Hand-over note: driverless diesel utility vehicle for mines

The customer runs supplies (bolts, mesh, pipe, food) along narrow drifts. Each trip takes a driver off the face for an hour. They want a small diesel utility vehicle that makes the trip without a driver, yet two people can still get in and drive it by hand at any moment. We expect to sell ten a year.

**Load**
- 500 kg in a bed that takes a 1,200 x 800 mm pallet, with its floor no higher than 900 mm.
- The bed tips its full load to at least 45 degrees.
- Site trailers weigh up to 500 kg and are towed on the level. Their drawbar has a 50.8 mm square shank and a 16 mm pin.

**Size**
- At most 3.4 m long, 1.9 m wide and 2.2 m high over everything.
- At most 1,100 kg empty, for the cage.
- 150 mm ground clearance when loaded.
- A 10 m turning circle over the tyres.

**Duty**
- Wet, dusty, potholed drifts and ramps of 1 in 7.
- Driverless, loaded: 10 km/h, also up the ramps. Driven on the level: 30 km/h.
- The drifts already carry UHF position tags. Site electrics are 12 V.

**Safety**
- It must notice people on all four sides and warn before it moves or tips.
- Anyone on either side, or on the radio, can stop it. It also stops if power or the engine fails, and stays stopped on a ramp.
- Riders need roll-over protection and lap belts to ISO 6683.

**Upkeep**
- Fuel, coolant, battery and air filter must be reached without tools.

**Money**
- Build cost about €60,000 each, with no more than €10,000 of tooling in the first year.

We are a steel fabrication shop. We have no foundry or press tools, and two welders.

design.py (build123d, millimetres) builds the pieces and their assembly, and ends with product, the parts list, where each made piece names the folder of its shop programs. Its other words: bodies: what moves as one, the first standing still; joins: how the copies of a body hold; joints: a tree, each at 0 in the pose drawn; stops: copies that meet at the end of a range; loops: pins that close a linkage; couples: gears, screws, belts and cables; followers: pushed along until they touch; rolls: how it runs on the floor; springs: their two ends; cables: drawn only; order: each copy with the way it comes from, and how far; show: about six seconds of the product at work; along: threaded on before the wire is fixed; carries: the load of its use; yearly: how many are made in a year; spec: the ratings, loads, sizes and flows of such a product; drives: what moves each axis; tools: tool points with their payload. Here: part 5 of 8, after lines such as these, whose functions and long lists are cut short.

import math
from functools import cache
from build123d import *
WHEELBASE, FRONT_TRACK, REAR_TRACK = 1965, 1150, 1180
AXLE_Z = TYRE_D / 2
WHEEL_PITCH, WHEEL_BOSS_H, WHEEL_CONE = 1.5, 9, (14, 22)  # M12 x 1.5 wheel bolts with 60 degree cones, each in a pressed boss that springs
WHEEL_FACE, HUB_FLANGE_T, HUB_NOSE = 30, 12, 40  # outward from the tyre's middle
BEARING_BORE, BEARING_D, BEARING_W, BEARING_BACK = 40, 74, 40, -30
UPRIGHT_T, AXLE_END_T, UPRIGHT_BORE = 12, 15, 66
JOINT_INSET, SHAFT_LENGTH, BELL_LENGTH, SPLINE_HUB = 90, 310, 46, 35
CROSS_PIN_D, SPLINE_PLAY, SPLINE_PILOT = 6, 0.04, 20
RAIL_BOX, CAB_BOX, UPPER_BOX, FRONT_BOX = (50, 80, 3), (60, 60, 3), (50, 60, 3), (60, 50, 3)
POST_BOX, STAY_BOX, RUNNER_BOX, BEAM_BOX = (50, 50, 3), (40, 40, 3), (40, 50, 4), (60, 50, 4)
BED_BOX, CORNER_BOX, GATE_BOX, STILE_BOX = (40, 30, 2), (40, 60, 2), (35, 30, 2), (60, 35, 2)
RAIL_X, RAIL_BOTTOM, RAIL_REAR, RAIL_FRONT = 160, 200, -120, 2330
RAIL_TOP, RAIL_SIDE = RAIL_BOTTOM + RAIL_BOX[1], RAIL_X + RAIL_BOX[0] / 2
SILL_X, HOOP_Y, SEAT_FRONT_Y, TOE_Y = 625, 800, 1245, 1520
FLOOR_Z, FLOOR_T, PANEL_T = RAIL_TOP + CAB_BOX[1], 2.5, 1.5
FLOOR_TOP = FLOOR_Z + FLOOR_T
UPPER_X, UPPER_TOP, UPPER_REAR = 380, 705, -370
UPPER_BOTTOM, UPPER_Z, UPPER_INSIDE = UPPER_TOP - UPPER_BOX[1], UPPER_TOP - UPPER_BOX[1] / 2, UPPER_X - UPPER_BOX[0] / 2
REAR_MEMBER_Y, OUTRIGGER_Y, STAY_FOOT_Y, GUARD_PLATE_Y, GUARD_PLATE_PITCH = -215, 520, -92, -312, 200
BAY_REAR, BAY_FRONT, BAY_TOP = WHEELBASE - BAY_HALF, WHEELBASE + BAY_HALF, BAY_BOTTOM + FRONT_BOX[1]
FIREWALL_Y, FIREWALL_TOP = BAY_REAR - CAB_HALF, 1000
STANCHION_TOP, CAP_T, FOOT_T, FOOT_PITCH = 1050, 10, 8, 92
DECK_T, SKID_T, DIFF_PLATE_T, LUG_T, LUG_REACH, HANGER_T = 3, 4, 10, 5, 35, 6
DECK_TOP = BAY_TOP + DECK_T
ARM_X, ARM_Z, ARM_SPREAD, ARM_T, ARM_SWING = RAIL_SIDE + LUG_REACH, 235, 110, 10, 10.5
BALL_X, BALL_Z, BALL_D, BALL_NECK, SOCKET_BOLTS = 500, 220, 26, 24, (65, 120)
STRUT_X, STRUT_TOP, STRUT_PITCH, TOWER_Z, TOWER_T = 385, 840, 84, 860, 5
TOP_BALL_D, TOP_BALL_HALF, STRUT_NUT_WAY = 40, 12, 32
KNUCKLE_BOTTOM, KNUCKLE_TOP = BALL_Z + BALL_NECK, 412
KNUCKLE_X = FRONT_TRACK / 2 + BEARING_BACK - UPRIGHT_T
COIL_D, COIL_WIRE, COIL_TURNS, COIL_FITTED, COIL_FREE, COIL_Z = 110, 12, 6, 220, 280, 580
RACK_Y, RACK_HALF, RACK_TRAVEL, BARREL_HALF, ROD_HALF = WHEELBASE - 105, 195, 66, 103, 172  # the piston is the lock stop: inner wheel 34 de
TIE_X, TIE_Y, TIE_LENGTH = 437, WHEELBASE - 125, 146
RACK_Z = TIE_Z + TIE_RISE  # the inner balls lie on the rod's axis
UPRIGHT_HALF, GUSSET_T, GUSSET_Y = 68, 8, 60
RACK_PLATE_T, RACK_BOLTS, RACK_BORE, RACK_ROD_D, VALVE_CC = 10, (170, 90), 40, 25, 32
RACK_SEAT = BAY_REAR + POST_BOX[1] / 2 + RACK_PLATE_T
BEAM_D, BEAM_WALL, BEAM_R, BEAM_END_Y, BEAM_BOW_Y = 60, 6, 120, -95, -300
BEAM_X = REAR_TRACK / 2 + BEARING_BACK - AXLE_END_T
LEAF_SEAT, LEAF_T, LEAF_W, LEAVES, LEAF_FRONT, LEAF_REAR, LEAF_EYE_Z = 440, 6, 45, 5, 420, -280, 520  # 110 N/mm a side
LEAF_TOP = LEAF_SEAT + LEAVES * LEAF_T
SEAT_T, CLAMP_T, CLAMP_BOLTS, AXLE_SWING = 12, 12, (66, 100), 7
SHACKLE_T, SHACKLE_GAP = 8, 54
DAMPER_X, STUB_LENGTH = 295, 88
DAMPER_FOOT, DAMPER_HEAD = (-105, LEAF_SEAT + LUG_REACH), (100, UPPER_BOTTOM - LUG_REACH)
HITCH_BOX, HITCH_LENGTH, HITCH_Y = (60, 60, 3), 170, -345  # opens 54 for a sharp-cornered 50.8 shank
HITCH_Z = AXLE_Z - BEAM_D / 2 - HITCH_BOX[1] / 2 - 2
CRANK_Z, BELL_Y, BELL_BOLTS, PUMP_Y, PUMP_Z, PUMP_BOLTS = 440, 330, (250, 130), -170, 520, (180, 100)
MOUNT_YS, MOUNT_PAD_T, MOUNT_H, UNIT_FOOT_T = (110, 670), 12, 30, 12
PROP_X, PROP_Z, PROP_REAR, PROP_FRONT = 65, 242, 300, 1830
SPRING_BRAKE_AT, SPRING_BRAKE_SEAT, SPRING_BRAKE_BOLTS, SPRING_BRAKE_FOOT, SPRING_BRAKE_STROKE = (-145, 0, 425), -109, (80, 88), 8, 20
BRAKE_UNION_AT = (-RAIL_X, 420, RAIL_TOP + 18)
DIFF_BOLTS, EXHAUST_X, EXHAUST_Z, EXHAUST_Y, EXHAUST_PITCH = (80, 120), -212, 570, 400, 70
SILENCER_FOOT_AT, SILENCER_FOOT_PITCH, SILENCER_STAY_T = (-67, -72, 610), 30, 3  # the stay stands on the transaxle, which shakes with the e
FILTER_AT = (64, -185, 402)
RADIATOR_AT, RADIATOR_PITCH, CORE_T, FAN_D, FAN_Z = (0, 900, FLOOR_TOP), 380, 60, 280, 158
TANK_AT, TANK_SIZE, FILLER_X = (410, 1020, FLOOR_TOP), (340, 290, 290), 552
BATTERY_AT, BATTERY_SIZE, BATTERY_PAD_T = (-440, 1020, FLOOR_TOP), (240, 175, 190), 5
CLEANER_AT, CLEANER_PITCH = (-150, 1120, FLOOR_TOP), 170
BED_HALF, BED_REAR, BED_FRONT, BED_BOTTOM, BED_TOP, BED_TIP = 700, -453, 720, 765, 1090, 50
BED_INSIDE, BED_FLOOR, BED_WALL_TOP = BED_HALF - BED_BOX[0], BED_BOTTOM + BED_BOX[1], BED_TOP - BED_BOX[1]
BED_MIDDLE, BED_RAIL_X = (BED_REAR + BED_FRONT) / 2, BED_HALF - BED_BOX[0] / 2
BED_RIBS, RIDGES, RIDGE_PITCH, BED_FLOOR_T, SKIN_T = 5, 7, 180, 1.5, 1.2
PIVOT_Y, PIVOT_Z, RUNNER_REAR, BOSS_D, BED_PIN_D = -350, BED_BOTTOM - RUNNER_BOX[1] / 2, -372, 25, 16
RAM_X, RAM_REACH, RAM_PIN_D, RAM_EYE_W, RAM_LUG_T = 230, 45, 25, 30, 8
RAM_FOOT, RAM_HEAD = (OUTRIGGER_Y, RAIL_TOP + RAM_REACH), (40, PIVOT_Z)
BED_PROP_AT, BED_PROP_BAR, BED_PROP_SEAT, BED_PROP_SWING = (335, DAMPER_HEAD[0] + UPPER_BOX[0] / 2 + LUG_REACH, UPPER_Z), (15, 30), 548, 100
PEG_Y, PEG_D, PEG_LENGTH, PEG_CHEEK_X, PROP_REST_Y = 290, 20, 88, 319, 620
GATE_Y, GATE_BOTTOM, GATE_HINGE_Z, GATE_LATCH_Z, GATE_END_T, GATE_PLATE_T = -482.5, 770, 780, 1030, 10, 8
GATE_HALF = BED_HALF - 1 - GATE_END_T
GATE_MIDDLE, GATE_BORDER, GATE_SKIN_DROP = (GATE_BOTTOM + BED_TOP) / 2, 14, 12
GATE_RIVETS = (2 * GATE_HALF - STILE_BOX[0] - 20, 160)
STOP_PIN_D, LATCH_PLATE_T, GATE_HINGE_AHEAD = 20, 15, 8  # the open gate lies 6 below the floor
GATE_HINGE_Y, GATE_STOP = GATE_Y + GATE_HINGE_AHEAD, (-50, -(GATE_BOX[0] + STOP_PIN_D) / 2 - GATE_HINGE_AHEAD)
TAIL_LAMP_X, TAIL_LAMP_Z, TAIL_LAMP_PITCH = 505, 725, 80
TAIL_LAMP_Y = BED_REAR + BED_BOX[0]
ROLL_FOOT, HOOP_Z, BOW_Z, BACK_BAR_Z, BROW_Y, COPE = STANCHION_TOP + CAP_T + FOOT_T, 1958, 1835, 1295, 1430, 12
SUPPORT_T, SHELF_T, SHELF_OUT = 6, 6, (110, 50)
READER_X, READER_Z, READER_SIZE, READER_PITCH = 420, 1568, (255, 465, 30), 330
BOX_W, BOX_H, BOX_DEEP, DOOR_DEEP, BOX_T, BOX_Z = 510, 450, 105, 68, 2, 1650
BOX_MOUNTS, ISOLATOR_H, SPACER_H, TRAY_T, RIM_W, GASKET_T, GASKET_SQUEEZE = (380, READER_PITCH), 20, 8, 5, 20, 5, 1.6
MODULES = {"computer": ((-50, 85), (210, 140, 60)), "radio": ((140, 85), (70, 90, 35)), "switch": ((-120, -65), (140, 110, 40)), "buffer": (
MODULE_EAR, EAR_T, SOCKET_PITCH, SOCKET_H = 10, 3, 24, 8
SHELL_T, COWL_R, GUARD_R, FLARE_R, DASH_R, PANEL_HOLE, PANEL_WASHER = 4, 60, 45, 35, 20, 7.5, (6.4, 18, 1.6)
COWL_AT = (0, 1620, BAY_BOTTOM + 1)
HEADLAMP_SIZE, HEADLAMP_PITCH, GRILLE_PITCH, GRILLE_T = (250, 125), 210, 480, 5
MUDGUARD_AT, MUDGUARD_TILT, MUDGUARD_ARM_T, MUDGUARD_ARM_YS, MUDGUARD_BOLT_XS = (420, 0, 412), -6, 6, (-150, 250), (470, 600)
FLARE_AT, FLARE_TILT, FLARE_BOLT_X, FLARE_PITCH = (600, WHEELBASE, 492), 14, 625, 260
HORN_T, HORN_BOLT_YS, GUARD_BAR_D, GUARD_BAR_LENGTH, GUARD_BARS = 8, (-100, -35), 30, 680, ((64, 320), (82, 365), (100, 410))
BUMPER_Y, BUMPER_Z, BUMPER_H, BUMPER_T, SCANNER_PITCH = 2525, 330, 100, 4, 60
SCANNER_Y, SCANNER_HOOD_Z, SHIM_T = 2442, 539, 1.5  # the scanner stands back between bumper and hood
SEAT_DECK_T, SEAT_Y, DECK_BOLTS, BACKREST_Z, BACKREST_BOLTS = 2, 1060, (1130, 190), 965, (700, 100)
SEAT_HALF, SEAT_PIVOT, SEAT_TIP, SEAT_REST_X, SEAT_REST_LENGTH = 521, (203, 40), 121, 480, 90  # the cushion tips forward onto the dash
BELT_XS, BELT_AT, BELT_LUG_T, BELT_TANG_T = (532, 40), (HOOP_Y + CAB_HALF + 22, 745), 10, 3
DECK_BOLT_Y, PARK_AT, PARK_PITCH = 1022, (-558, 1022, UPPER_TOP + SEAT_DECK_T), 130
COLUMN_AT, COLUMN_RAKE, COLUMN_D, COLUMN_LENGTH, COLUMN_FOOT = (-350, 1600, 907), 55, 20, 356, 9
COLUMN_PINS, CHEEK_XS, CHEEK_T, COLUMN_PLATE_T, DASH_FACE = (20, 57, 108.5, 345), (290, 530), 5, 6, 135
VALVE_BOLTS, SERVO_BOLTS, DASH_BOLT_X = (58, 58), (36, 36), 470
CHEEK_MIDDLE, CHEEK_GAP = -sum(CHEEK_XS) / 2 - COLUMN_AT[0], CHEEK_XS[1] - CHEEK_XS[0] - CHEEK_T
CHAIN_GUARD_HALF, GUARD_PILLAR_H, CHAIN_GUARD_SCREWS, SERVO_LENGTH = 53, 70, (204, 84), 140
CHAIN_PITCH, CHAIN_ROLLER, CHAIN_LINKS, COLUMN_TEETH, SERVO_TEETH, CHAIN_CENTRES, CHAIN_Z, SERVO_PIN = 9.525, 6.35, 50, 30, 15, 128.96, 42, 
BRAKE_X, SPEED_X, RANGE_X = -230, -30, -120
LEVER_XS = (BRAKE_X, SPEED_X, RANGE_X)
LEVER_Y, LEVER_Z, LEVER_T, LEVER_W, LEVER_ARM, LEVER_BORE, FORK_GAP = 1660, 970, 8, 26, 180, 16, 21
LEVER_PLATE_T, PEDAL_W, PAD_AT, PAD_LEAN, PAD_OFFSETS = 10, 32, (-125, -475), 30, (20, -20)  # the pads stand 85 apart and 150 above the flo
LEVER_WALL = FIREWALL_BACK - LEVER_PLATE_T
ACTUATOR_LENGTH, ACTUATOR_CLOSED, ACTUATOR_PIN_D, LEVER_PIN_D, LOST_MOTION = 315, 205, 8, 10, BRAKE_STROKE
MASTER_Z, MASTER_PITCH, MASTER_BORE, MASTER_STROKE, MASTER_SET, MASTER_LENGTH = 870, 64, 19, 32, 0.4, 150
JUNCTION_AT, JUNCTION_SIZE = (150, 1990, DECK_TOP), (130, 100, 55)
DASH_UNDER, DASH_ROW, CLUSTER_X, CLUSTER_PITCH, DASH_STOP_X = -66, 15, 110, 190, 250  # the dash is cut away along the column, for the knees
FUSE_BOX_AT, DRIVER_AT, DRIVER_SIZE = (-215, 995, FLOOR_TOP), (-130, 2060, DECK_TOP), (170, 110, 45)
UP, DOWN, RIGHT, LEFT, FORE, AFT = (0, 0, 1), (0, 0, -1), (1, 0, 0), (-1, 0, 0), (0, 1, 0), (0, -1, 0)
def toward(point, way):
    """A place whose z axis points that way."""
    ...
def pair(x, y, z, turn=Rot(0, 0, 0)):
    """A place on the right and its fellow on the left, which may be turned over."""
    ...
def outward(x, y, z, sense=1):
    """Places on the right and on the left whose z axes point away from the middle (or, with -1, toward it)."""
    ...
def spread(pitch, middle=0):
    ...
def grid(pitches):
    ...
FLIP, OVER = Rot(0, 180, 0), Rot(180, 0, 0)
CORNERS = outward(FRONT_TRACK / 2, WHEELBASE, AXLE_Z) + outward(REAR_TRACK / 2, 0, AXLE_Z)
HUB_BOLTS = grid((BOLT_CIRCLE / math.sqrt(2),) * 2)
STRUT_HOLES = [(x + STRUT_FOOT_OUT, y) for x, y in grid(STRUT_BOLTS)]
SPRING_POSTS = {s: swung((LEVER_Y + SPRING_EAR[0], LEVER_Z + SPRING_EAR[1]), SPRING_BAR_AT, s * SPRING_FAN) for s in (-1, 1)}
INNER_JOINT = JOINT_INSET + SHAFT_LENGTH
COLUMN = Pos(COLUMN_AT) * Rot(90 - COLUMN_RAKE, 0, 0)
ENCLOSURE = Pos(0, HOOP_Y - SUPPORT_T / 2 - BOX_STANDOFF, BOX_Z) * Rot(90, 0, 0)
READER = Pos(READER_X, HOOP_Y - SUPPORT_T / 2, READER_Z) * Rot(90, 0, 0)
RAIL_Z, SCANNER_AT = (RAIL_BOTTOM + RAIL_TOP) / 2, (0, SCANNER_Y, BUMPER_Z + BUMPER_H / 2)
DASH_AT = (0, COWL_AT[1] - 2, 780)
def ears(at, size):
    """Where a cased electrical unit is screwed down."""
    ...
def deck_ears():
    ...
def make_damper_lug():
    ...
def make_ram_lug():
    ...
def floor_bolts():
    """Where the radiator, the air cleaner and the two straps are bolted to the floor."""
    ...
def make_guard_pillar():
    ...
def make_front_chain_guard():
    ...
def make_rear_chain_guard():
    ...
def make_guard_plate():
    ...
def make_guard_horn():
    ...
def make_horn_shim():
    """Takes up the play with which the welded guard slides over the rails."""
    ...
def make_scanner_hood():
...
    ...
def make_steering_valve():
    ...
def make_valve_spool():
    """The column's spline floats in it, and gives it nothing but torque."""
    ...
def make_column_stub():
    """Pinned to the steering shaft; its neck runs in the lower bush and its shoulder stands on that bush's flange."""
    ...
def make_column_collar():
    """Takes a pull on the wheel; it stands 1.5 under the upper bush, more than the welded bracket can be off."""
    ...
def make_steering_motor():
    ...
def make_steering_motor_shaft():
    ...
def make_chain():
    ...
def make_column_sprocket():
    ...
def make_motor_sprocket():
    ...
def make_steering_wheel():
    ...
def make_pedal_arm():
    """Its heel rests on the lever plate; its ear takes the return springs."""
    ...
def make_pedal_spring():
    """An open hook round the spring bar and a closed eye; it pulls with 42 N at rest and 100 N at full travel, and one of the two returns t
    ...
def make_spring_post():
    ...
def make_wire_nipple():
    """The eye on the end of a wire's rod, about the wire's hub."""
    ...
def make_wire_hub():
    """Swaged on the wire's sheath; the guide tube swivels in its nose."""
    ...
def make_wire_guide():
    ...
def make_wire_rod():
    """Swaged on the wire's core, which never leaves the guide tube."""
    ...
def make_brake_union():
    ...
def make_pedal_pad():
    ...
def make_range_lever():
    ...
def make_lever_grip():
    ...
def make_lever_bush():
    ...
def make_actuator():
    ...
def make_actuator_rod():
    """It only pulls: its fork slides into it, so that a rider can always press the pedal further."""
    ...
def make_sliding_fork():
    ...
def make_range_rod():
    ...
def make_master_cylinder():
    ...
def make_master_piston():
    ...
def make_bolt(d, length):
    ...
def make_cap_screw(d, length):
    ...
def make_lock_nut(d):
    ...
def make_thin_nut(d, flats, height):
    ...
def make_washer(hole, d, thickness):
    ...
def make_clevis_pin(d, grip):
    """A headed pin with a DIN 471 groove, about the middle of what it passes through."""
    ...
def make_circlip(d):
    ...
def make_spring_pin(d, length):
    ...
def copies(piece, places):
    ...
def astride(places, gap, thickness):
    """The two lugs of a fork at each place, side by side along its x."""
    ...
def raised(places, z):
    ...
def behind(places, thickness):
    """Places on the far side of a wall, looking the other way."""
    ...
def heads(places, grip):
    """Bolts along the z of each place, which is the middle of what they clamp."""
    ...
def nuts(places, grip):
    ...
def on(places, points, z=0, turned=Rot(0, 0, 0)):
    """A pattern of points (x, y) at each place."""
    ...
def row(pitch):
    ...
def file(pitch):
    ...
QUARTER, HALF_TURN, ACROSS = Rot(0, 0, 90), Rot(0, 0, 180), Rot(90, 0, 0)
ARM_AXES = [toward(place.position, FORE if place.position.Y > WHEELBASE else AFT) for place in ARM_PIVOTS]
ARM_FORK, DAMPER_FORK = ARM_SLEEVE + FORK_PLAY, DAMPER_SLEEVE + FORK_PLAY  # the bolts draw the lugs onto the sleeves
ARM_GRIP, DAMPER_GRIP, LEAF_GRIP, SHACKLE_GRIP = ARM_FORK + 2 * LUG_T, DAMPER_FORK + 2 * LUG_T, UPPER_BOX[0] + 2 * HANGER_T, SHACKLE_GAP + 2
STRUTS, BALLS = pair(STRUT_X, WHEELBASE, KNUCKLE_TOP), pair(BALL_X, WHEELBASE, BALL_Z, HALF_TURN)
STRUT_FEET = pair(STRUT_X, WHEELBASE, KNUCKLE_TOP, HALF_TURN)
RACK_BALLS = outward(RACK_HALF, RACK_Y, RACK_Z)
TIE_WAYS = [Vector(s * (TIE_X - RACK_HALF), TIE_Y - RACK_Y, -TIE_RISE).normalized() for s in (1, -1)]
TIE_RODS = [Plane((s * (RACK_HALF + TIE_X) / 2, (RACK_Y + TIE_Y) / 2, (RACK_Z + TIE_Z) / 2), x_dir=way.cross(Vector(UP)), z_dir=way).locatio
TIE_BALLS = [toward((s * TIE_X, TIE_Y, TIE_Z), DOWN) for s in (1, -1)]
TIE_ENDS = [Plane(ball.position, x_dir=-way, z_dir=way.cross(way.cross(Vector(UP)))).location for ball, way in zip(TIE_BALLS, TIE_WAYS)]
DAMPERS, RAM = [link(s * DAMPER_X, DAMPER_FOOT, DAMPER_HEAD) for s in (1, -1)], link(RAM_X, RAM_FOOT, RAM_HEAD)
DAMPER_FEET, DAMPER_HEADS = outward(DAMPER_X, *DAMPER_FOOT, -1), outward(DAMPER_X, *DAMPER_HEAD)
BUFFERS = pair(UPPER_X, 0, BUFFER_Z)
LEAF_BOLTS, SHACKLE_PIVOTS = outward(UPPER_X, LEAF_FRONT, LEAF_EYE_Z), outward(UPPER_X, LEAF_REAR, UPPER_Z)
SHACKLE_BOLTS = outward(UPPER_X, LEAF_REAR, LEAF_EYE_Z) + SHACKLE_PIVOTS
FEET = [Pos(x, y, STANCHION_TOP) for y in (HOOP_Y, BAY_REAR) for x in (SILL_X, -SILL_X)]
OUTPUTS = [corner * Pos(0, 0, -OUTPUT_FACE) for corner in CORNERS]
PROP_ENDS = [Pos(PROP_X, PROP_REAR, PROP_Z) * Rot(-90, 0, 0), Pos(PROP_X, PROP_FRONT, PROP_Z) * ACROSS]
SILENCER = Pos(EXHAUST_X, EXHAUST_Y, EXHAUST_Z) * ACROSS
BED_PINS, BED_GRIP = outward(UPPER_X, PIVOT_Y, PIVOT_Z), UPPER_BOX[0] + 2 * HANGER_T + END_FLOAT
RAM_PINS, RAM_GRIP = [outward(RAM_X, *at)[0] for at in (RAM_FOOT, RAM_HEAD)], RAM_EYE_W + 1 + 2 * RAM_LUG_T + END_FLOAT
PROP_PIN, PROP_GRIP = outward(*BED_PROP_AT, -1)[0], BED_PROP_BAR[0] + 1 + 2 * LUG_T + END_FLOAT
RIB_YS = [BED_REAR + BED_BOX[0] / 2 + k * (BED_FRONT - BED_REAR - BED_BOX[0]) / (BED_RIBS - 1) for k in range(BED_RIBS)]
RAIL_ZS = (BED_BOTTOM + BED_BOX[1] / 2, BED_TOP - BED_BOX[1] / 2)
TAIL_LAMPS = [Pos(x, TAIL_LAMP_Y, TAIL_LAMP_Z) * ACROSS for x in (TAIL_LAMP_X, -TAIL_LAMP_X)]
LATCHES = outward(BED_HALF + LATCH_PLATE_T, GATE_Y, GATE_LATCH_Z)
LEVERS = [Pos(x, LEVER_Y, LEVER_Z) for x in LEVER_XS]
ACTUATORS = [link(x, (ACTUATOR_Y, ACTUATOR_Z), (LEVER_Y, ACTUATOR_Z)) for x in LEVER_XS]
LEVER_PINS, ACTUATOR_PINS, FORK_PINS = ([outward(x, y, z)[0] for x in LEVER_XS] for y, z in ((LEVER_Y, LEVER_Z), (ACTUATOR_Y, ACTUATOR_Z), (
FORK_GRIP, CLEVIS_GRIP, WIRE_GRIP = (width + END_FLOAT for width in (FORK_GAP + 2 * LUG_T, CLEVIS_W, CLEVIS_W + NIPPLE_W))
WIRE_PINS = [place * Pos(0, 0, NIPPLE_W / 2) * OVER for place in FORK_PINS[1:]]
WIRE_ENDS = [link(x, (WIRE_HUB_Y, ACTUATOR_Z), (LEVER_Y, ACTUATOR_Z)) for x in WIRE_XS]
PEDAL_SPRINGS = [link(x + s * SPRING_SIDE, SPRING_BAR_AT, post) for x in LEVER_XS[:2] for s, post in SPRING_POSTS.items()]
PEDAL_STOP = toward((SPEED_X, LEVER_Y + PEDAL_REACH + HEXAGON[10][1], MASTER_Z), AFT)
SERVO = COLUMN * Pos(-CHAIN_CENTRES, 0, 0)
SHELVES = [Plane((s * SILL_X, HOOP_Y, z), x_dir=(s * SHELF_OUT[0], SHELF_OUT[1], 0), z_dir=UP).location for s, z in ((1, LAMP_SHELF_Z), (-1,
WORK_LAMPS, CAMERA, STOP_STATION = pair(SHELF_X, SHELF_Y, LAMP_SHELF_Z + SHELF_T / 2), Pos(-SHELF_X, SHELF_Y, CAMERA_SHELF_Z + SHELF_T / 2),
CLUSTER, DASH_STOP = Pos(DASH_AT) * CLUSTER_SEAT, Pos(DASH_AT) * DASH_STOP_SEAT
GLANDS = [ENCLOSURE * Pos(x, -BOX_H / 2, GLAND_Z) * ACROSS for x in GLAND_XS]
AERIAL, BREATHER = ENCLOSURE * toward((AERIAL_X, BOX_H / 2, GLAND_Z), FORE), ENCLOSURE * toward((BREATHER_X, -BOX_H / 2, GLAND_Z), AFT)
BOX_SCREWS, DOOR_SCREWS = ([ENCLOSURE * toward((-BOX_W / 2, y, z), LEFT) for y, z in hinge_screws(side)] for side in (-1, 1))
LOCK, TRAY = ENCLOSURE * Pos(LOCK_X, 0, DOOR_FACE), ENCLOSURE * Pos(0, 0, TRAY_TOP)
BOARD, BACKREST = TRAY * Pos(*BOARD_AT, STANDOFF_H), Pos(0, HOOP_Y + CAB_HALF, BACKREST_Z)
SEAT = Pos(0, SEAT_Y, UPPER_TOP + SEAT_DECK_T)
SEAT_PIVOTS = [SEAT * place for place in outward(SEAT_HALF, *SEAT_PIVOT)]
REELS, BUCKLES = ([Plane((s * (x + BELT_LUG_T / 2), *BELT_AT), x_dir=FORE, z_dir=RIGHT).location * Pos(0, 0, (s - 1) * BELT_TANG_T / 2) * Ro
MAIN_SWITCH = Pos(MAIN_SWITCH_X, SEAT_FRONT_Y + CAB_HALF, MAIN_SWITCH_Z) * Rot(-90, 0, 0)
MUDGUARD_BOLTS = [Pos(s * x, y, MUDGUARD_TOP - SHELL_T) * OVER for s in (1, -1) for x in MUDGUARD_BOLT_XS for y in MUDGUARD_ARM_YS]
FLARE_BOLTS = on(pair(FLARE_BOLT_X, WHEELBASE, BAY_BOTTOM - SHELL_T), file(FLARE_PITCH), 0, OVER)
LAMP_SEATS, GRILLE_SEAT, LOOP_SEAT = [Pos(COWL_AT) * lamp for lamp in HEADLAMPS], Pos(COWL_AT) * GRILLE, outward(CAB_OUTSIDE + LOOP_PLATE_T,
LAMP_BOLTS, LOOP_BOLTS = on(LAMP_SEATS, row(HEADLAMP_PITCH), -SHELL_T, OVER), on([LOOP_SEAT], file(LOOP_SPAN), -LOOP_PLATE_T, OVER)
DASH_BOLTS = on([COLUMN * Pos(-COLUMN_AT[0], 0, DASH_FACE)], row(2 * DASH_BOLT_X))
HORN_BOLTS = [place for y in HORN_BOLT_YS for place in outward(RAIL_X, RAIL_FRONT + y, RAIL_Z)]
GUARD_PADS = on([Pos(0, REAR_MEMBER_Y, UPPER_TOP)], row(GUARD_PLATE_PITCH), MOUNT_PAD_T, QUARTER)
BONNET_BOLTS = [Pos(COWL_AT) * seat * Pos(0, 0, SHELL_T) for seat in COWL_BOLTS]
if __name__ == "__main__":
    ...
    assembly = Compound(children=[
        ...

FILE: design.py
        *copies(make_bolt(10, 25), [toward((x, PUMP_Y - 12, PUMP_Z + z), AFT) for x, z in grid(PUMP_BOLTS)]),  # Bolt M10 x 25, thread lock
        toward(FILTER_AT, AFT) * make_oil_filter(),  # Oil filter-1
        SILENCER * make_silencer(),  # Silencer-1
        *copies(make_exhaust_bolt(), on([SILENCER], file(EXHAUST_PITCH), 8)),  # Exhaust bolt
        *copies(make_bolt(8, 20), on([Pos(SILENCER_FOOT_AT)], row(SILENCER_FOOT_PITCH), SILENCER_STAY_T)),  # Bolt M8 x 20, locking patch
        Pos(0, REAR_MEMBER_Y, UPPER_TOP + MOUNT_PAD_T) * make_guard_plate(),  # Guard plate-1
        *copies(make_bolt(10, 20), raised(GUARD_PADS, DECK_T)),  # Bolt M10 x 20, thread lock
        PROP_ENDS[0] * make_propeller_shaft(),  # Propeller shaft-1
        PROP_ENDS[1] * make_slip_sleeve(),  # Slip sleeve-1
        Pos(0, WHEELBASE, AXLE_Z) * make_front_differential(),  # Front differential-1
        outward(0, WHEELBASE, AXLE_Z)[0] * make_front_crown_wheel(),  # Front crown wheel-1
        *copies(make_spider_gear(), [toward((0, WHEELBASE, AXLE_Z), way) for way in (FORE, AFT)]),  # Front spider gear
        *copies(make_side_shaft(FRONT_TRACK), OUTPUTS[:2]),  # Front side shaft
        PROP_ENDS[1] * make_pinion_shaft(WHEELBASE - PROP_FRONT),  # Front pinion shaft-1
        *copies(make_bolt(10, 25), on([Pos(0, WHEELBASE, RAIL_BOTTOM - DIFF_PLATE_T)], grid(DIFF_BOLTS), 0, OVER)),  # Bolt M10 x 25, thread lock
        *copies(make_spring_pin(CROSS_PIN_D, 38), [place * Pos(0, 0, SPLINE_HUB / 2) * ACROSS for place in PROP_ENDS]),  # Spring pin 6 x 38
        Pos(0, RACK_Y, RACK_Z) * make_steering_cylinder(),  # Steering cylinder-1
        Pos(0, RACK_Y, RACK_Z) * make_steering_rod(),  # Steering rod-1
        *copies(make_bolt(10, 20), [toward((x, RACK_SEAT + 12, RACK_Z + z), FORE) for x, z in grid(RACK_BOLTS)]),  # Bolt M10 x 20, thread lock
        *copies(make_front_upright(), pair(KNUCKLE_X + UPRIGHT_T / 2, WHEELBASE, AXLE_Z)),  # Front upright
        *copies(make_knuckle_foot(), pair(BALL_X, WHEELBASE, KNUCKLE_BOTTOM + UPRIGHT_T / 2, HALF_TURN)),  # Knuckle foot
        STRUTS[0] * Pos(0, 0, -UPRIGHT_T / 2) * make_steering_arm(),  # Steering arm-1
        STRUTS[1] * Pos(0, 0, -UPRIGHT_T / 2) * make_left_steering_arm(),  # Left steering arm-1
        *copies(make_knuckle_gusset(), on(pair(KNUCKLE_X, WHEELBASE, KNUCKLE_TOP - UPRIGHT_T, HALF_TURN), file(2 * GUSSET_Y))),  # Knuckle gusset
        *copies(make_strut_body(), STRUT_FEET),  # Strut body
        *copies(make_strut_rod(), STRUTS),  # Strut rod
        *copies(make_bump_rubber(), pair(STRUT_X, WHEELBASE, COIL_Z + COIL_FITTED - 8)),  # Bump rubber
        *copies(make_coil_spring(), pair(STRUT_X, WHEELBASE, COIL_Z)),  # Coil spring
        *copies(make_spring_cap(), pair(STRUT_X, WHEELBASE, STRUT_TOP)),  # Spring cap
        *copies(make_strut_mount(), pair(STRUT_X, WHEELBASE, STRUT_TOP)),  # Strut mount
        *copies(make_lock_nut(12), pair(STRUT_X, WHEELBASE, STRUT_TOP + TOP_BALL_HALF)),  # Strut lock nut
        *copies(make_bolt(10, 25), on(STRUT_FEET, STRUT_HOLES, -UPRIGHT_T, OVER)),  # Bolt M10 x 25, thread lock
        *copies(make_bolt(10, 20), on(pair(STRUT_X, WHEELBASE, TOWER_Z + TOWER_T), file(STRUT_PITCH))),  # Bolt M10 x 20, thread lock
        *copies(make_lower_arm(), pair(ARM_X, WHEELBASE, ARM_Z, HALF_TURN)),  # Lower arm
        *copies(make_arm_eye(), ARM_AXES),  # Arm eye
        *copies(make_arm_bush(), ARM_AXES),  # Arm bush
        *copies(make_arm_sleeve(), ARM_AXES),  # Arm sleeve
        *copies(make_ball_socket(), BALLS),  # Ball socket
        *copies(make_ball_stud(), BALLS),  # Ball stud
        *copies(make_bolt(10, 25), on(BALLS, [(-x, 0) for x in SOCKET_BOLTS], ARM_Z + ARM_T / 2 - BALL_Z)),  # Bolt M10 x 25, thread lock
        *copies(make_bolt(12, 70), heads(ARM_AXES, ARM_GRIP)),  # Bolt M12 x 70
        *copies(make_lock_nut(12), nuts(ARM_AXES, ARM_GRIP)),  # Lock nut M12
        *copies(make_axial_socket(), RACK_BALLS),  # Axial socket
        *copies(make_axial_ball(), [toward(ball.position, way) for ball, way in zip(RACK_BALLS, TIE_WAYS)]),  # Axial ball
        *copies(make_thin_nut(12, 18, 6), nuts(TIE_RODS, TIE_LENGTH)),  # Jam nut
        *copies(make_tie_rod(), TIE_RODS),  # Tie rod
        *copies(make_thin_nut(12, 18, 6), heads(TIE_RODS, TIE_LENGTH)),  # Left-hand jam nut
        *copies(make_tie_rod_end(), TIE_ENDS),  # Tie rod end
        *copies(make_ball_stud(), TIE_BALLS),  # Tie rod stud
        *copies(make_stud_nut(), raised(BALLS + TIE_BALLS, BALL_NECK + UPRIGHT_T)),  # Stud nut
        Pos(0, 0, AXLE_Z) * make_axle_beam(),  # Axle beam-1
        *copies(make_rear_upright(), pair(BEAM_X + AXLE_END_T / 2, 0, AXLE_Z)),  # Rear upright
        *copies(make_spring_perch(), astride(pair(UPPER_X, BEAM_END_Y, AXLE_Z), 36, HANGER_T)),  # Spring perch
        *copies(make_spring_seat(), pair(UPPER_X, 0, LEAF_SEAT - SEAT_T / 2, FLIP)),  # Spring seat
        *copies(make_damper_lug(), astride(pair(DAMPER_X, *DAMPER_FOOT), DAMPER_FORK, LUG_T)),  # Damper lug
        *copies(make_hitch_cheek(), astride([Pos(0, BEAM_BOW_Y, AXLE_Z)], HITCH_BOX[0], HANGER_T)),  # Hitch cheek
        Pos(0, HITCH_Y, HITCH_Z) * make_hitch_tube(),  # Hitch tube-1
        *copies(make_leaf_spring(), pair(UPPER_X, 0, LEAF_SEAT)),  # Leaf spring
        *copies(make_spring_clamp(), pair(UPPER_X, 0, LEAF_TOP + CLAMP_T / 2)),  # Spring clamp
        *copies(make_bolt(10, 55), on(pair(UPPER_X, 0, LEAF_TOP + CLAMP_T), grid(CLAMP_BOLTS))),  # Bolt M10 x 55, thread lock
        *copies(make_shackle_bush(), SHACKLE_PIVOTS),  # Shackle bush
        *copies(make_shackle_sleeve(), SHACKLE_PIVOTS),  # Shackle sleeve
        *copies(make_shackle(), astride(pair(UPPER_X, LEAF_REAR, (UPPER_Z + LEAF_EYE_Z) / 2), SHACKLE_GAP, SHACKLE_T)),  # Shackle
        *copies(make_bolt(12, 80), heads(LEAF_BOLTS, LEAF_GRIP)),  # Bolt M12 x 80
        *copies(make_bolt(12, 90), heads(SHACKLE_BOLTS, SHACKLE_GRIP)),  # Bolt M12 x 90
        *copies(make_lock_nut(12), nuts(LEAF_BOLTS, LEAF_GRIP) + nuts(SHACKLE_BOLTS, SHACKLE_GRIP)),  # Lock nut M12
        *copies(make_axle_buffer(), BUFFERS),  # Axle buffer, thread lock
        *copies(make_damper_body(), DAMPERS),  # Damper body
        *copies(make_damper_rod(), DAMPERS),  # Damper rod
        *copies(make_damper_bush(), DAMPER_FEET + DAMPER_HEADS),  # Damper bush
        *copies(make_damper_sleeve(), DAMPER_FEET + DAMPER_HEADS),  # Damper sleeve
        *copies(make_bolt(12, 60), heads(DAMPER_FEET + DAMPER_HEADS, DAMPER_GRIP)),  # Bolt M12 x 60
        *copies(make_lock_nut(12), nuts(DAMPER_FEET + DAMPER_HEADS, DAMPER_GRIP)),  # Lock nut M12
        *copies(make_inner_bell(), [corner * Pos(0, 0, -INNER_JOINT) * OVER for corner in CORNERS]),  # Inner bell
        *copies(make_ball_cage(), raised(CORNERS, -INNER_JOINT)),  # Ball cage
        *copies(make_shaft_sleeve(), [corner * Pos(0, 0, -INNER_JOINT) * QUARTER for corner in CORNERS]),  # Shaft sleeve
        *copies(make_shaft_bar(), [corner * Pos(0, 0, -JOINT_INSET) * QUARTER * OVER for corner in CORNERS]),  # Shaft bar
        *copies(make_ball_cage(), raised(CORNERS, -JOINT_INSET)),  # Ball cage
        *copies(make_wheel_bell(), raised(CORNERS, -JOINT_INSET)),  # Wheel bell
        *copies(make_joint_boot(), raised(CORNERS, -INNER_JOINT) + behind(CORNERS, JOINT_INSET)),  # Joint boot
        *copies(make_spring_pin(CROSS_PIN_D, 38), [place * Pos(0, 0, SPLINE_HUB / 2) * ACROSS for place in OUTPUTS]),  # Spring pin 6 x 38
        Pos(SPRING_BRAKE_AT) * make_spring_brake(),  # Spring brake-1
        toward(SPRING_BRAKE_AT, FORE) * make_spring_brake_rod(),  # Spring brake rod-1
        *copies(make_bolt(8, 20), [toward((SPRING_BRAKE_SEAT - SPRING_BRAKE_FOOT, y, SPRING_BRAKE_AT[2] + z), LEFT) for y, z in grid(SPRING_BRAKE_BOLTS)]),  # Bolt M8 x 20, locking patch
        toward(BRAKE_UNION_AT, AFT) * Pos(0, 0, MOUNT_PAD_T / 2) * make_brake_union(),  # Brake union, thread lock-1
        *copies(make_bearing_housing(), raised(CORNERS, BEARING_BACK)),  # Bearing housing
        *copies(make_bearing_outer_ring(), raised(CORNERS, BEARING_BACK)),  # Bearing outer ring
        *copies(make_bearing_inner_ring(), raised(CORNERS, BEARING_BACK)),  # Bearing inner ring
        *copies(make_hub(), CORNERS),  # Hub
        *copies(make_bolt(10, 25), on(CORNERS[:2], HUB_BOLTS, BEARING_BACK - UPRIGHT_T, OVER)),  # Bolt M10 x 25, thread lock
        *copies(make_bolt(10, 30), on(CORNERS[2:], HUB_BOLTS, BEARING_BACK - AXLE_END_T, OVER)),  # Bolt M10 x 30, thread lock
        *copies(make_washer(17, 40, 6), raised(CORNERS, HUB_NOSE)),  # Hub washer
        *copies(make_lock_nut(16), raised(CORNERS, HUB_NOSE + 6)),  # Lock nut M16
        Pos(RADIATOR_AT) * make_radiator(),  # Radiator-1
        Pos(CLEANER_AT) * make_air_cleaner(),  # Air cleaner-1
        Pos(TANK_AT) * make_fuel_tank(),  # Fuel tank-1
        Pos(BATTERY_AT) * make_battery(),  # Battery-1
        Pos(TANK_AT) * make_tank_strap(),  # Tank strap-1
        Pos(BATTERY_AT) * make_battery_strap(),  # Battery strap-1
        Pos(BATTERY_AT) * Pos(0, 0, BATTERY_SIZE[2] + BATTERY_PAD_T / 2) * make_battery_pad(),  # Battery pad-1
        MAIN_SWITCH * make_main_switch(),  # Main switch-1
        MAIN_SWITCH * make_main_switch_key(),  # Main switch key-1
        *copies(make_bolt(8, 20), [Pos(x, y, FLOOR_TOP + foot) for x, y, foot in floor_bolts()]),  # Bolt M8 x 20, locking patch
        *copies(make_lock_nut(8), [Pos(x, y, FLOOR_Z) * OVER for x, y, _ in floor_bolts()]),  # Lock nut M8
        PEDAL_STOP * make_bolt(10, 35),  # Pedal stop screw-1
        toward((SPEED_X, LEVER_WALL, MASTER_Z), AFT) * make_thin_nut(10, 16, 5),  # Stop screw nut-1
        *copies(make_pedal_arm(), LEVERS[:2]),  # Pedal arm
        *copies(make_pedal_pad(), [place * Pos(x, *PAD_AT) * Rot(90 - PAD_LEAN, 0, 0) * Pos(0, 0, SKID_T / 2) for place, x in zip(LEVERS, PAD_OFFSETS)]),  # Pedal pad
        *copies(make_lever_bush(), LEVER_PINS[:2]),  # Lever bush
        LEVERS[2] * make_range_lever(),  # Range lever-1
        *copies(make_lever_bush(), LEVER_PINS[2:]),  # Lever bush
        *copies(make_clevis_pin(LEVER_PIN_D, FORK_GRIP), LEVER_PINS),  # Lever pin
        *copies(make_circlip(LEVER_PIN_D), nuts(LEVER_PINS, FORK_GRIP)),  # Circlip 10
        *copies(make_actuator(), ACTUATORS),  # Actuator
        *copies(make_actuator_rod(), ACTUATORS[:2]),  # Actuator rod
        *copies(make_sliding_fork(), ACTUATORS[:2]),  # Sliding fork
        ACTUATORS[2] * make_range_rod(),  # Range rod-1
        *copies(make_clevis_pin(ACTUATOR_PIN_D, FORK_GRIP), ACTUATOR_PINS),  # Actuator pin
        *copies(make_circlip(ACTUATOR_PIN_D), nuts(ACTUATOR_PINS, FORK_GRIP)),  # Circlip 8
        *copies(make_clevis_pin(ACTUATOR_PIN_D, CLEVIS_GRIP), FORK_PINS[:1]),  # Fork pin
        *copies(make_circlip(ACTUATOR_PIN_D), nuts(FORK_PINS[:1], CLEVIS_GRIP)),  # Circlip 8
        *copies(make_clevis_pin(ACTUATOR_PIN_D, WIRE_GRIP), WIRE_PINS),  # Wire pin
        *copies(make_wire_nipple(), WIRE_ENDS),  # Wire nipple
        *copies(make_circlip(ACTUATOR_PIN_D), nuts(WIRE_PINS, WIRE_GRIP)),  # Circlip 8
        *copies(make_wire_hub(), WIRE_ENDS),  # Wire hub, thread lock
        *copies(make_wire_guide(), WIRE_ENDS),  # Wire guide
        *copies(make_wire_rod(), WIRE_ENDS),  # Wire rod
        *copies(make_pedal_spring(), PEDAL_SPRINGS),  # Pedal spring
        *copies(make_spring_post(), [toward((x + s * LEVER_T / 2, *post), (s, 0, 0)) for x in LEVER_XS[:2] for s, post in SPRING_POSTS.items()]),  # Spring post, thread lock
        Pos(BRAKE_X, FIREWALL_Y, MASTER_Z) * make_master_cylinder(),  # Master cylinder-1
        toward((BRAKE_X, FIREWALL_Y, MASTER_Z), AFT) * make_master_piston(),  # Master piston-1
        *copies(make_bolt(8, 25), [toward((x, LEVER_WALL, MASTER_Z), AFT) for x in spread(MASTER_PITCH, BRAKE_X)]),  # Bolt M8 x 25, thread lock
        COLUMN * Pos(0, 0, -COLUMN_PLATE_T) * make_steering_valve(),  # Steering valve-1
        COLUMN * make_valve_spool(),  # Valve spool-1
        *copies(make_bolt(8, 20), on([COLUMN], grid(VALVE_BOLTS))),  # Bolt M8 x 20, locking patch
        SERVO * Pos(0, 0, -COLUMN_PLATE_T) * make_steering_motor(),  # Steering motor-1
        SERVO * make_steering_motor_shaft(),  # Steering motor shaft-1
        *copies(make_cap_screw(5, 16), on([SERVO], grid(SERVO_BOLTS))),  # Screw M5 x 16, thread lock
        SERVO * Pos(0, 0, CHAIN_Z) * make_motor_sprocket(),  # Motor sprocket-1
        SERVO * Pos(0, 0, SERVO_PIN) * ACROSS * make_spring_pin(4, 28),  # Spring pin 4 x 28-1
        *copies(make_column_bush(), [COLUMN * Pos(0, 0, z) for z in (DASH_FACE - SHELL_T, 0)]),  # Column bush
        COLUMN * make_column_stub(),  # Column stub-1
        COLUMN * Pos(0, 0, COLUMN_PINS[2]) * make_column_collar(),  # Column collar-1
        COLUMN * Pos(0, 0, CHAIN_Z) * make_column_sprocket(),  # Column sprocket-1
        COLUMN * make_steering_shaft(),  # Steering shaft-1
        *copies(make_spring_pin(CROSS_PIN_D, 38), [COLUMN * Pos(0, 0, z) * ACROSS for z in COLUMN_PINS[:3]]),  # Spring pin 6 x 38
        COLUMN * Pos(0, 0, CHAIN_Z) * make_chain(),  # Chain-1
        *copies(make_guard_pillar(), on([COLUMN * Pos(CHEEK_MIDDLE, 0, 0)], grid(CHAIN_GUARD_SCREWS))),  # Guard pillar
        COLUMN * make_front_chain_guard(),  # Front chain guard-1
        COLUMN * make_rear_chain_guard(),  # Rear chain guard-1
        *copies(make_cap_screw(5, 10), on([COLUMN * Pos(CHEEK_MIDDLE, 0, 0)], grid(CHAIN_GUARD_SCREWS), GUARD_PILLAR_H + PANEL_T)),  # Screw M5 x 10, locking patch
        *copies(make_module(JUNCTION_SIZE), [Pos(JUNCTION_AT), Pos(FUSE_BOX_AT)]),  # Junction box
        Pos(DRIVER_AT) * make_module(DRIVER_SIZE, 11),  # Motor driver-1
        *copies(make_cap_screw(5, 16), on([Pos(0, 0, DECK_TOP)], deck_ears(), EAR_T)),  # Screw M5 x 16, thread lock
        *copies(make_lock_nut(5), on([Pos(0, 0, BAY_TOP)], deck_ears(), 0, OVER)),  # Lock nut M5
        *copies(make_cap_screw(5, 16), on([Pos(0, 0, FLOOR_TOP)], ears(FUSE_BOX_AT, JUNCTION_SIZE), EAR_T)),  # Screw M5 x 16, thread lock
        *copies(make_lock_nut(5), on([Pos(0, 0, FLOOR_Z)], ears(FUSE_BOX_AT, JUNCTION_SIZE), 0, OVER)),  # Lock nut M5
        pair(*FLARE_AT)[0] * Rot(FLARE_TILT, 0, 0) * make_right_flare(),  # Right flare-1
        pair(*MUDGUARD_AT)[0] * Rot(MUDGUARD_TILT, 0, 0) * make_right_mudguard(),  # Right mudguard-1
        pair(*FLARE_AT)[1] * Rot(FLARE_TILT, 0, 0) * make_left_flare(),  # Left flare-1
        pair(*MUDGUARD_AT)[1] * Rot(MUDGUARD_TILT, 0, 0) * make_left_mudguard(),  # Left mudguard-1
        *copies(make_washer(*PANEL_WASHER), FLARE_BOLTS + MUDGUARD_BOLTS),  # Panel washer
        *copies(make_bolt(6, 12), raised(FLARE_BOLTS + MUDGUARD_BOLTS, PANEL_WASHER[2])),  # Bolt M6 x 12, locking patch
        Pos(COWL_AT) * make_cowl(),  # Cowl-1
        *copies(make_headlamp(), LAMP_SEATS),  # Headlamp
        *copies(make_washer(*PANEL_WASHER), LAMP_BOLTS),  # Panel washer
        *copies(make_bolt(6, 12), raised(LAMP_BOLTS, PANEL_WASHER[2])),  # Bolt M6 x 12, locking patch
        GRILLE_SEAT * Pos(0, 0, GRILLE_T / 2) * make_grille(),  # Grille-1
        *copies(make_bolt(6, 20), on([GRILLE_SEAT], row(GRILLE_PITCH), GRILLE_T)),  # Bolt M6 x 20, locking patch
        *copies(make_washer(*PANEL_WASHER), on([GRILLE_SEAT], row(GRILLE_PITCH), -SHELL_T, OVER)),  # Panel washer
        *copies(make_lock_nut(6), on([GRILLE_SEAT], row(GRILLE_PITCH), -SHELL_T - PANEL_WASHER[2], OVER)),  # Lock nut M6
        LOOP_SEAT * make_wing_loop(),  # Wing loop-1
        *copies(make_bolt(8, 20), LOOP_BOLTS),  # Bolt M8 x 20, locking patch
        Pos(COWL_AT) * make_bonnet(),  # Bonnet-1
        *copies(make_washer(*PANEL_WASHER), BONNET_BOLTS),  # Panel washer
        *copies(make_bolt(6, 20), raised(BONNET_BOLTS, PANEL_WASHER[2])),  # Bolt M6 x 20, locking patch
        Pos(DASH_AT) * make_dash(),  # Dash-1
        CLUSTER * make_instrument_cluster(),  # Instrument cluster-1
        *copies(make_cap_screw(5, 10), on([CLUSTER], row(CLUSTER_PITCH), -SHELL_T, OVER)),  # Screw M5 x 10, locking patch
        DASH_STOP * make_stop_body(),  # Emergency stop body-1
        DASH_STOP * make_stop_head(),  # Emergency stop button-1
        DASH_STOP * Pos(0, 0, -SHELL_T) * OVER * make_thin_nut(22, 28, 6),  # Button nut-1
        MAIN_SWITCH * Pos(0, 0, PANEL_T) * make_thin_nut(22, 28, 6),  # Button nut-2
        *copies(make_washer(*PANEL_WASHER), DASH_BOLTS),  # Panel washer
        *copies(make_bolt(6, 12), raised(DASH_BOLTS, PANEL_WASHER[2])),  # Bolt M6 x 12, locking patch
        COLUMN * Pos(RANGE_X - COLUMN_AT[0], 0, 260) * make_lever_grip(),  # Lever grip-1
        Pos(0, SEAT_Y, UPPER_TOP + SEAT_DECK_T / 2) * make_seat_deck(),  # Seat deck-1
        *copies(make_seat_lug(), [SEAT * place for place in pair(SEAT_HALF + 1 + GATE_PLATE_T / 2, *SEAT_PIVOT)]),  # Seat lug
        SEAT * make_seat_cushion(),  # Seat cushion-1
        *copies(make_gate_pivot(), SEAT_PIVOTS),  # Seat pivot, thread lock
        *copies(make_belt_reel(), REELS),  # Belt reel
        *copies(make_belt_buckle(), BUCKLES),  # Belt buckle
        *copies(make_bolt(12, 20), [place for x in BELT_XS for place in outward(x + BELT_LUG_T / 2 + BELT_TANG_T, *BELT_AT)]),  # Belt bolt, thread lock
        Pos(PARK_AT) * make_parking_ratchet(),  # Parking ratchet-1
        Pos(PARK_AT) * make_parking_lever(),  # Parking lever-1

        *copies(make_bolt(8, 16), on([Pos(PARK_AT)], file(PARK_PITCH), -SEAT_DECK_T, OVER)),  # Bolt M8 x 16, locking patch
        *copies(make_bolt(6, 12), on([Pos(0, DECK_BOLT_Y, UPPER_TOP)], grid(DECK_BOLTS), SEAT_DECK_T)),  # Bolt M6 x 12, locking patch
        BACKREST * make_backrest(),  # Backrest-1
        *copies(make_bolt(8, 16), on([BACKREST * ACROSS], grid(BACKREST_BOLTS), SEAT_DECK_T)),  # Bolt M8 x 16, locking patch
        COLUMN * Pos(0, 0, COLUMN_PINS[3]) * make_steering_wheel(),  # Steering wheel-1
        COLUMN * Pos(0, 0, COLUMN_PINS[3]) * ACROSS * make_spring_pin(CROSS_PIN_D, 38),  # Spring pin 6 x 38-10
        Pos(0, BUMPER_Y, BUMPER_Z) * make_bumper(),  # Bumper-1
        *copies(make_guard_horn(), pair(RAIL_SIDE + SHIM_T + HORN_T / 2, RAIL_FRONT, RAIL_Z)),  # Guard horn
        *copies(make_guard_bar(), [toward((0, RAIL_FRONT + y, RAIL_Z + z), RIGHT) for y, z in GUARD_BARS]),  # Guard bar
        Pos(0, SCANNER_Y, SCANNER_HOOD_Z) * make_scanner_hood(),  # Scanner hood-1
        *copies(make_horn_shim(), pair(RAIL_SIDE + SHIM_T / 2, RAIL_FRONT, RAIL_Z)),  # Horn shim
        *copies(make_bolt(12, 80), heads(HORN_BOLTS, RAIL_BOX[0] + 2 * (SHIM_T + HORN_T))),  # Bolt M12 x 80
        *copies(make_lock_nut(12), nuts(HORN_BOLTS, RAIL_BOX[0])),  # Lock nut M12
        *copies(make_bar_plug(), [place for y, z in GUARD_BARS for place in outward(GUARD_BAR_LENGTH / 2, RAIL_FRONT + y, RAIL_Z + z)]),  # Bar plug
        Pos(SCANNER_AT) * make_scanner(),  # Laser scanner-1
        Pos(SCANNER_AT) * make_scanner_window(),  # Scanner window-1
        *copies(make_bolt(6, 12), on([Pos(SCANNER_AT) * Pos(0, -10, 0)], row(SCANNER_PITCH), -BUMPER_T, OVER)),  # Bolt M6 x 12, locking patch
        *copies(make_rim(), CORNERS),  # Rim
        *copies(make_tyre(), CORNERS),  # Tyre
        *copies(make_wheel_bolt(), on(CORNERS, HUB_BOLTS, WHEEL_FACE + WHEEL_BOSS_H)),  # Wheel bolt, thread lock
        *copies(make_prop_lug(), astride([Pos(BED_PROP_AT) * Rot(-90, 0, 0)], BED_PROP_BAR[0] + 1, LUG_T)),  # Prop lug
        Pos(BED_PROP_AT[0], PROP_REST_Y, UPPER_Z) * make_prop_rest(),  # Prop rest-1
        Pos(BED_PROP_AT) * make_bed_prop(),  # Bed prop-1
        PROP_PIN * make_clevis_pin(LEVER_PIN_D, PROP_GRIP),  # Prop pin-1
        nuts([PROP_PIN], PROP_GRIP)[0] * make_circlip(LEVER_PIN_D),  # Circlip 10-4
        RAM * make_ram_barrel(),  # Ram barrel-1
        RAM * make_ram_rod(),  # Ram rod-1
        *copies(make_clevis_pin(RAM_PIN_D, RAM_GRIP), RAM_PINS[:1]),  # Ram pin
        *copies(make_circlip(RAM_PIN_D), nuts(RAM_PINS[:1], RAM_GRIP)),  # Circlip 25
        Pos(0, RAM_HEAD[0] - RAM_REACH - BEAM_BOX[0] / 2, PIVOT_Z) * make_ram_beam(),  # Ram beam-1
        *copies(make_bed_runner(), pair(UPPER_X, (RUNNER_REAR + BED_FRONT) / 2, PIVOT_Z)),  # Bed runner
        *copies(make_hinge_boss(), BED_PINS),  # Hinge boss
        *copies(make_hinge_bush(), heads(BED_PINS, UPPER_BOX[0] - 3) + nuts(BED_PINS, UPPER_BOX[0] - 3)),  # Hinge bush
        toward((UPPER_X + (RUNNER_BOX[0] - PEG_LENGTH) / 2, PEG_Y, PIVOT_Z), RIGHT) * make_prop_peg(),  # Prop peg-1
        Pos(PEG_CHEEK_X, PEG_Y, PIVOT_Z) * make_peg_cheek(),  # Peg cheek-1
        *copies(make_ram_lug(), astride([Pos(RAM_X, *RAM_HEAD) * Rot(-90, 0, 0)], RAM_EYE_W + 1, RAM_LUG_T)),  # Ram lug
        *copies(make_bed_rib(), [Pos(0, y, RAIL_ZS[0]) for y in RIB_YS]),  # Bed rib
        *copies(make_bed_rail(), pair(BED_RAIL_X, BED_MIDDLE, RAIL_ZS[0])),  # Bed rail
        Pos(0, BED_MIDDLE, BED_FLOOR + BED_FLOOR_T / 2) * make_bed_floor(),  # Bed floor-1
        *copies(make_floor_ridge(), [Pos((k - RIDGES // 2) * RIDGE_PITCH, BED_MIDDLE, BED_FLOOR + BED_FLOOR_T) for k in range(RIDGES)]),  # Floor ridge
        *copies(make_bed_post(), [Pos(x, BED_MIDDLE + y, sum(RAIL_ZS) / 2) for x, y in grid((2 * BED_RAIL_X, BED_FRONT - BED_REAR - CORNER_BOX[1]))]),  # Bed post
        *copies(make_bed_rail(), pair(BED_RAIL_X, BED_MIDDLE, RAIL_ZS[1])),  # Bed rail
        Pos(0, RIB_YS[-1], RAIL_ZS[1]) * make_bed_rib(),  # Bed rib-6
        *copies(make_bed_side(), pair(BED_HALF + SKIN_T / 2, BED_MIDDLE, GATE_BOTTOM, HALF_TURN)),  # Bed side
        *copies(make_bed_liner(), pair(BED_INSIDE - SKIN_T / 2, BED_MIDDLE, BED_FLOOR + 2, HALF_TURN)),  # Bed liner
        Pos(0, BED_FRONT + SKIN_T / 2, sum(RAIL_ZS) / 2) * make_headboard(),  # Headboard-1
        *copies(make_gate_hinge_plate(), pair(BED_HALF + GATE_PLATE_T / 2, GATE_HINGE_Y, GATE_HINGE_Z)),  # Gate hinge plate
        *copies(make_gate_stop(), outward((GATE_HALF + 1 + BED_HALF + GATE_PLATE_T) / 2, GATE_HINGE_Y + GATE_STOP[0], GATE_HINGE_Z + GATE_STOP[1])),  # Gate stop
        *copies(make_gate_latch_plate(), pair(BED_HALF + LATCH_PLATE_T / 2, GATE_Y, GATE_LATCH_Z)),  # Gate latch plate
        *copies(make_gate_block(), pair(BED_HALF - GATE_END_T / 2, BED_REAR, GATE_LATCH_Z)),  # Gate block
        *copies(make_tail_lamp_plate(), pair(TAIL_LAMP_X, TAIL_LAMP_Y + DECK_T / 2, TAIL_LAMP_Z)),  # Tail lamp plate
        *copies(make_rail_plug(), [Pos(x, y, z) * Rot(angle, 0, 0) for x in spread(2 * BED_RAIL_X) for z in RAIL_ZS for y, angle in ((BED_REAR, 90), (BED_FRONT, -90))]),  # Rail plug
        *copies(make_tail_lamp(), TAIL_LAMPS),  # Tail lamp
        *copies(make_cap_screw(5, 10), on(TAIL_LAMPS, row(TAIL_LAMP_PITCH), -DECK_T, OVER)),  # Screw M5 x 10, locking patch
        *copies(make_clevis_pin(BED_PIN_D, BED_GRIP), BED_PINS),  # Bed pin
        *copies(make_circlip(BED_PIN_D), nuts(BED_PINS, BED_GRIP)),  # Circlip 16
        *copies(make_clevis_pin(RAM_PIN_D, RAM_GRIP), RAM_PINS[1:]),  # Ram pin
        *copies(make_circlip(RAM_PIN_D), nuts(RAM_PINS[1:], RAM_GRIP)),  # Circlip 25
        Pos(0, GATE_Y - (GATE_BOX[0] + SKIN_T) / 2, GATE_MIDDLE - GATE_SKIN_DROP) * make_gate_skin(),  # Gate skin-1
        *copies(make_gate_rail(), [Pos(0, GATE_Y, z) for z in (GATE_BOTTOM + GATE_BOX[1] / 2, RAIL_ZS[1])]),  # Gate rail
        *copies(make_gate_stile(), pair(GATE_HALF - STILE_BOX[0] / 2, GATE_Y, GATE_MIDDLE, HALF_TURN)),  # Gate stile
        *copies(make_gate_end(), pair(GATE_HALF + GATE_END_T / 2, GATE_HINGE_Y, GATE_HINGE_Z)),  # Gate end
        Pos(0, GATE_Y + (GATE_BOX[0] + SKIN_T) / 2, GATE_MIDDLE) * make_gate_liner(),  # Gate liner-1
        *copies(make_gate_rivet(), on([Pos(0, GATE_Y, GATE_MIDDLE) * ACROSS], grid(GATE_RIVETS), GATE_BOX[0] / 2 + SKIN_T)),  # Gate rivet
        *copies(make_gate_pivot(), outward(GATE_HALF + GATE_END_T, GATE_HINGE_Y, GATE_HINGE_Z)),  # Gate pivot, thread lock
        *copies(make_latch_body(), LATCHES),  # Latch body
        *copies(make_latch_pin(), LATCHES),  # Latch pin
        Pos(0, BROW_Y, BOW_Z) * make_brow_bar(),  # Brow bar-1
        *copies(make_roll_bow(), pair(SILL_X, BAY_REAR, ROLL_FOOT)),  # Roll bow
        Pos(0, HOOP_Y, ROLL_FOOT) * make_roll_hoop(),  # Roll hoop-1
        Pos(0, HOOP_Y, BACK_BAR_Z) * make_back_bar(),  # Back bar-1
        *copies(make_roll_foot(), raised(FEET, CAP_T + FOOT_T / 2)),  # Roll foot
        *copies(make_enclosure_support(), [Pos(x, HOOP_Y, BOX_Z) for x in (*spread(BOX_MOUNTS[0]), READER_X)]),  # Enclosure support
        *copies(make_lamp_shelf(), SHELVES),  # Lamp shelf
        *copies(make_bolt(10, 20), on(FEET, file(FOOT_PITCH), CAP_T + FOOT_T)),  # Bolt M10 x 20, thread lock
        *copies(make_work_lamp(), WORK_LAMPS),  # Work lamp
        *copies(make_work_lamp_lens(), WORK_LAMPS),  # Work lamp lens
        CAMERA * make_camera(),  # Camera-1
        STOP_STATION * make_stop_station(),  # Emergency stop station-1
        STOP_STATION * toward((-45, 0, -55), LEFT) * make_stop_head(),  # Station stop button-1
        *copies(make_bolt(8, 16), behind([*WORK_LAMPS, CAMERA], SHELF_T) + raised([STOP_STATION], SHELF_T)),  # Bolt M8 x 16, locking patch
        READER * make_tag_reader(),  # Tag reader-1
        READER * Pos(0, READER_SIZE[1] / 2, 0) * make_reader_cap(),  # Reader cap-1
        *copies(make_cap_screw(5, 10), [READER * toward((x, READER_SIZE[1] / 2 + BOX_T, 12), FORE) for x in spread(READER_SIZE[0] - 60)]),  # Screw M5 x 10, locking patch
        *copies(make_bolt(8, 16), on([READER], file(READER_PITCH), -SUPPORT_T, OVER)),  # Bolt M8 x 16, locking patch
        ENCLOSURE * make_enclosure(),  # Enclosure-1
        ENCLOSURE * Pos(0, 0, BOX_DEEP + BOX_T / 2) * make_enclosure_rim(),  # Enclosure rim-1
        ENCLOSURE * Pos(0, 0, BOX_DEEP + BOX_T + GASKET_T / 2) * make_door_gasket(),  # Door gasket-1
        *copies(make_gland(), GLANDS),  # Cable gland
        BREATHER * make_breather(),  # Breather-1
        AERIAL * make_aerial(),  # Aerial-1
        *copies(make_thin_nut(20, 26, 5), behind([*GLANDS, BREATHER, AERIAL], BOX_T)),  # Panel nut
        *copies(make_clinch_nut(), behind(BOX_SCREWS, BOX_T)),  # Clinch nut M4
        *copies(make_tray_spacer(), on([ENCLOSURE], grid(BOX_MOUNTS), BOX_T + SPACER_H / 2)),  # Tray spacer
        TRAY * Pos(0, 0, -TRAY_T / 2) * make_tray(),  # Tray-1
        TRAY * Pos(MODULES["computer"][0]) * make_module(MODULES["computer"][1], 14),  # Computer-1
        TRAY * Pos(MODULES["radio"][0]) * make_module(MODULES["radio"][1]),  # Radio receiver-1
        TRAY * Pos(MODULES["switch"][0]) * make_module(MODULES["switch"][1], 9),  # Network switch-1
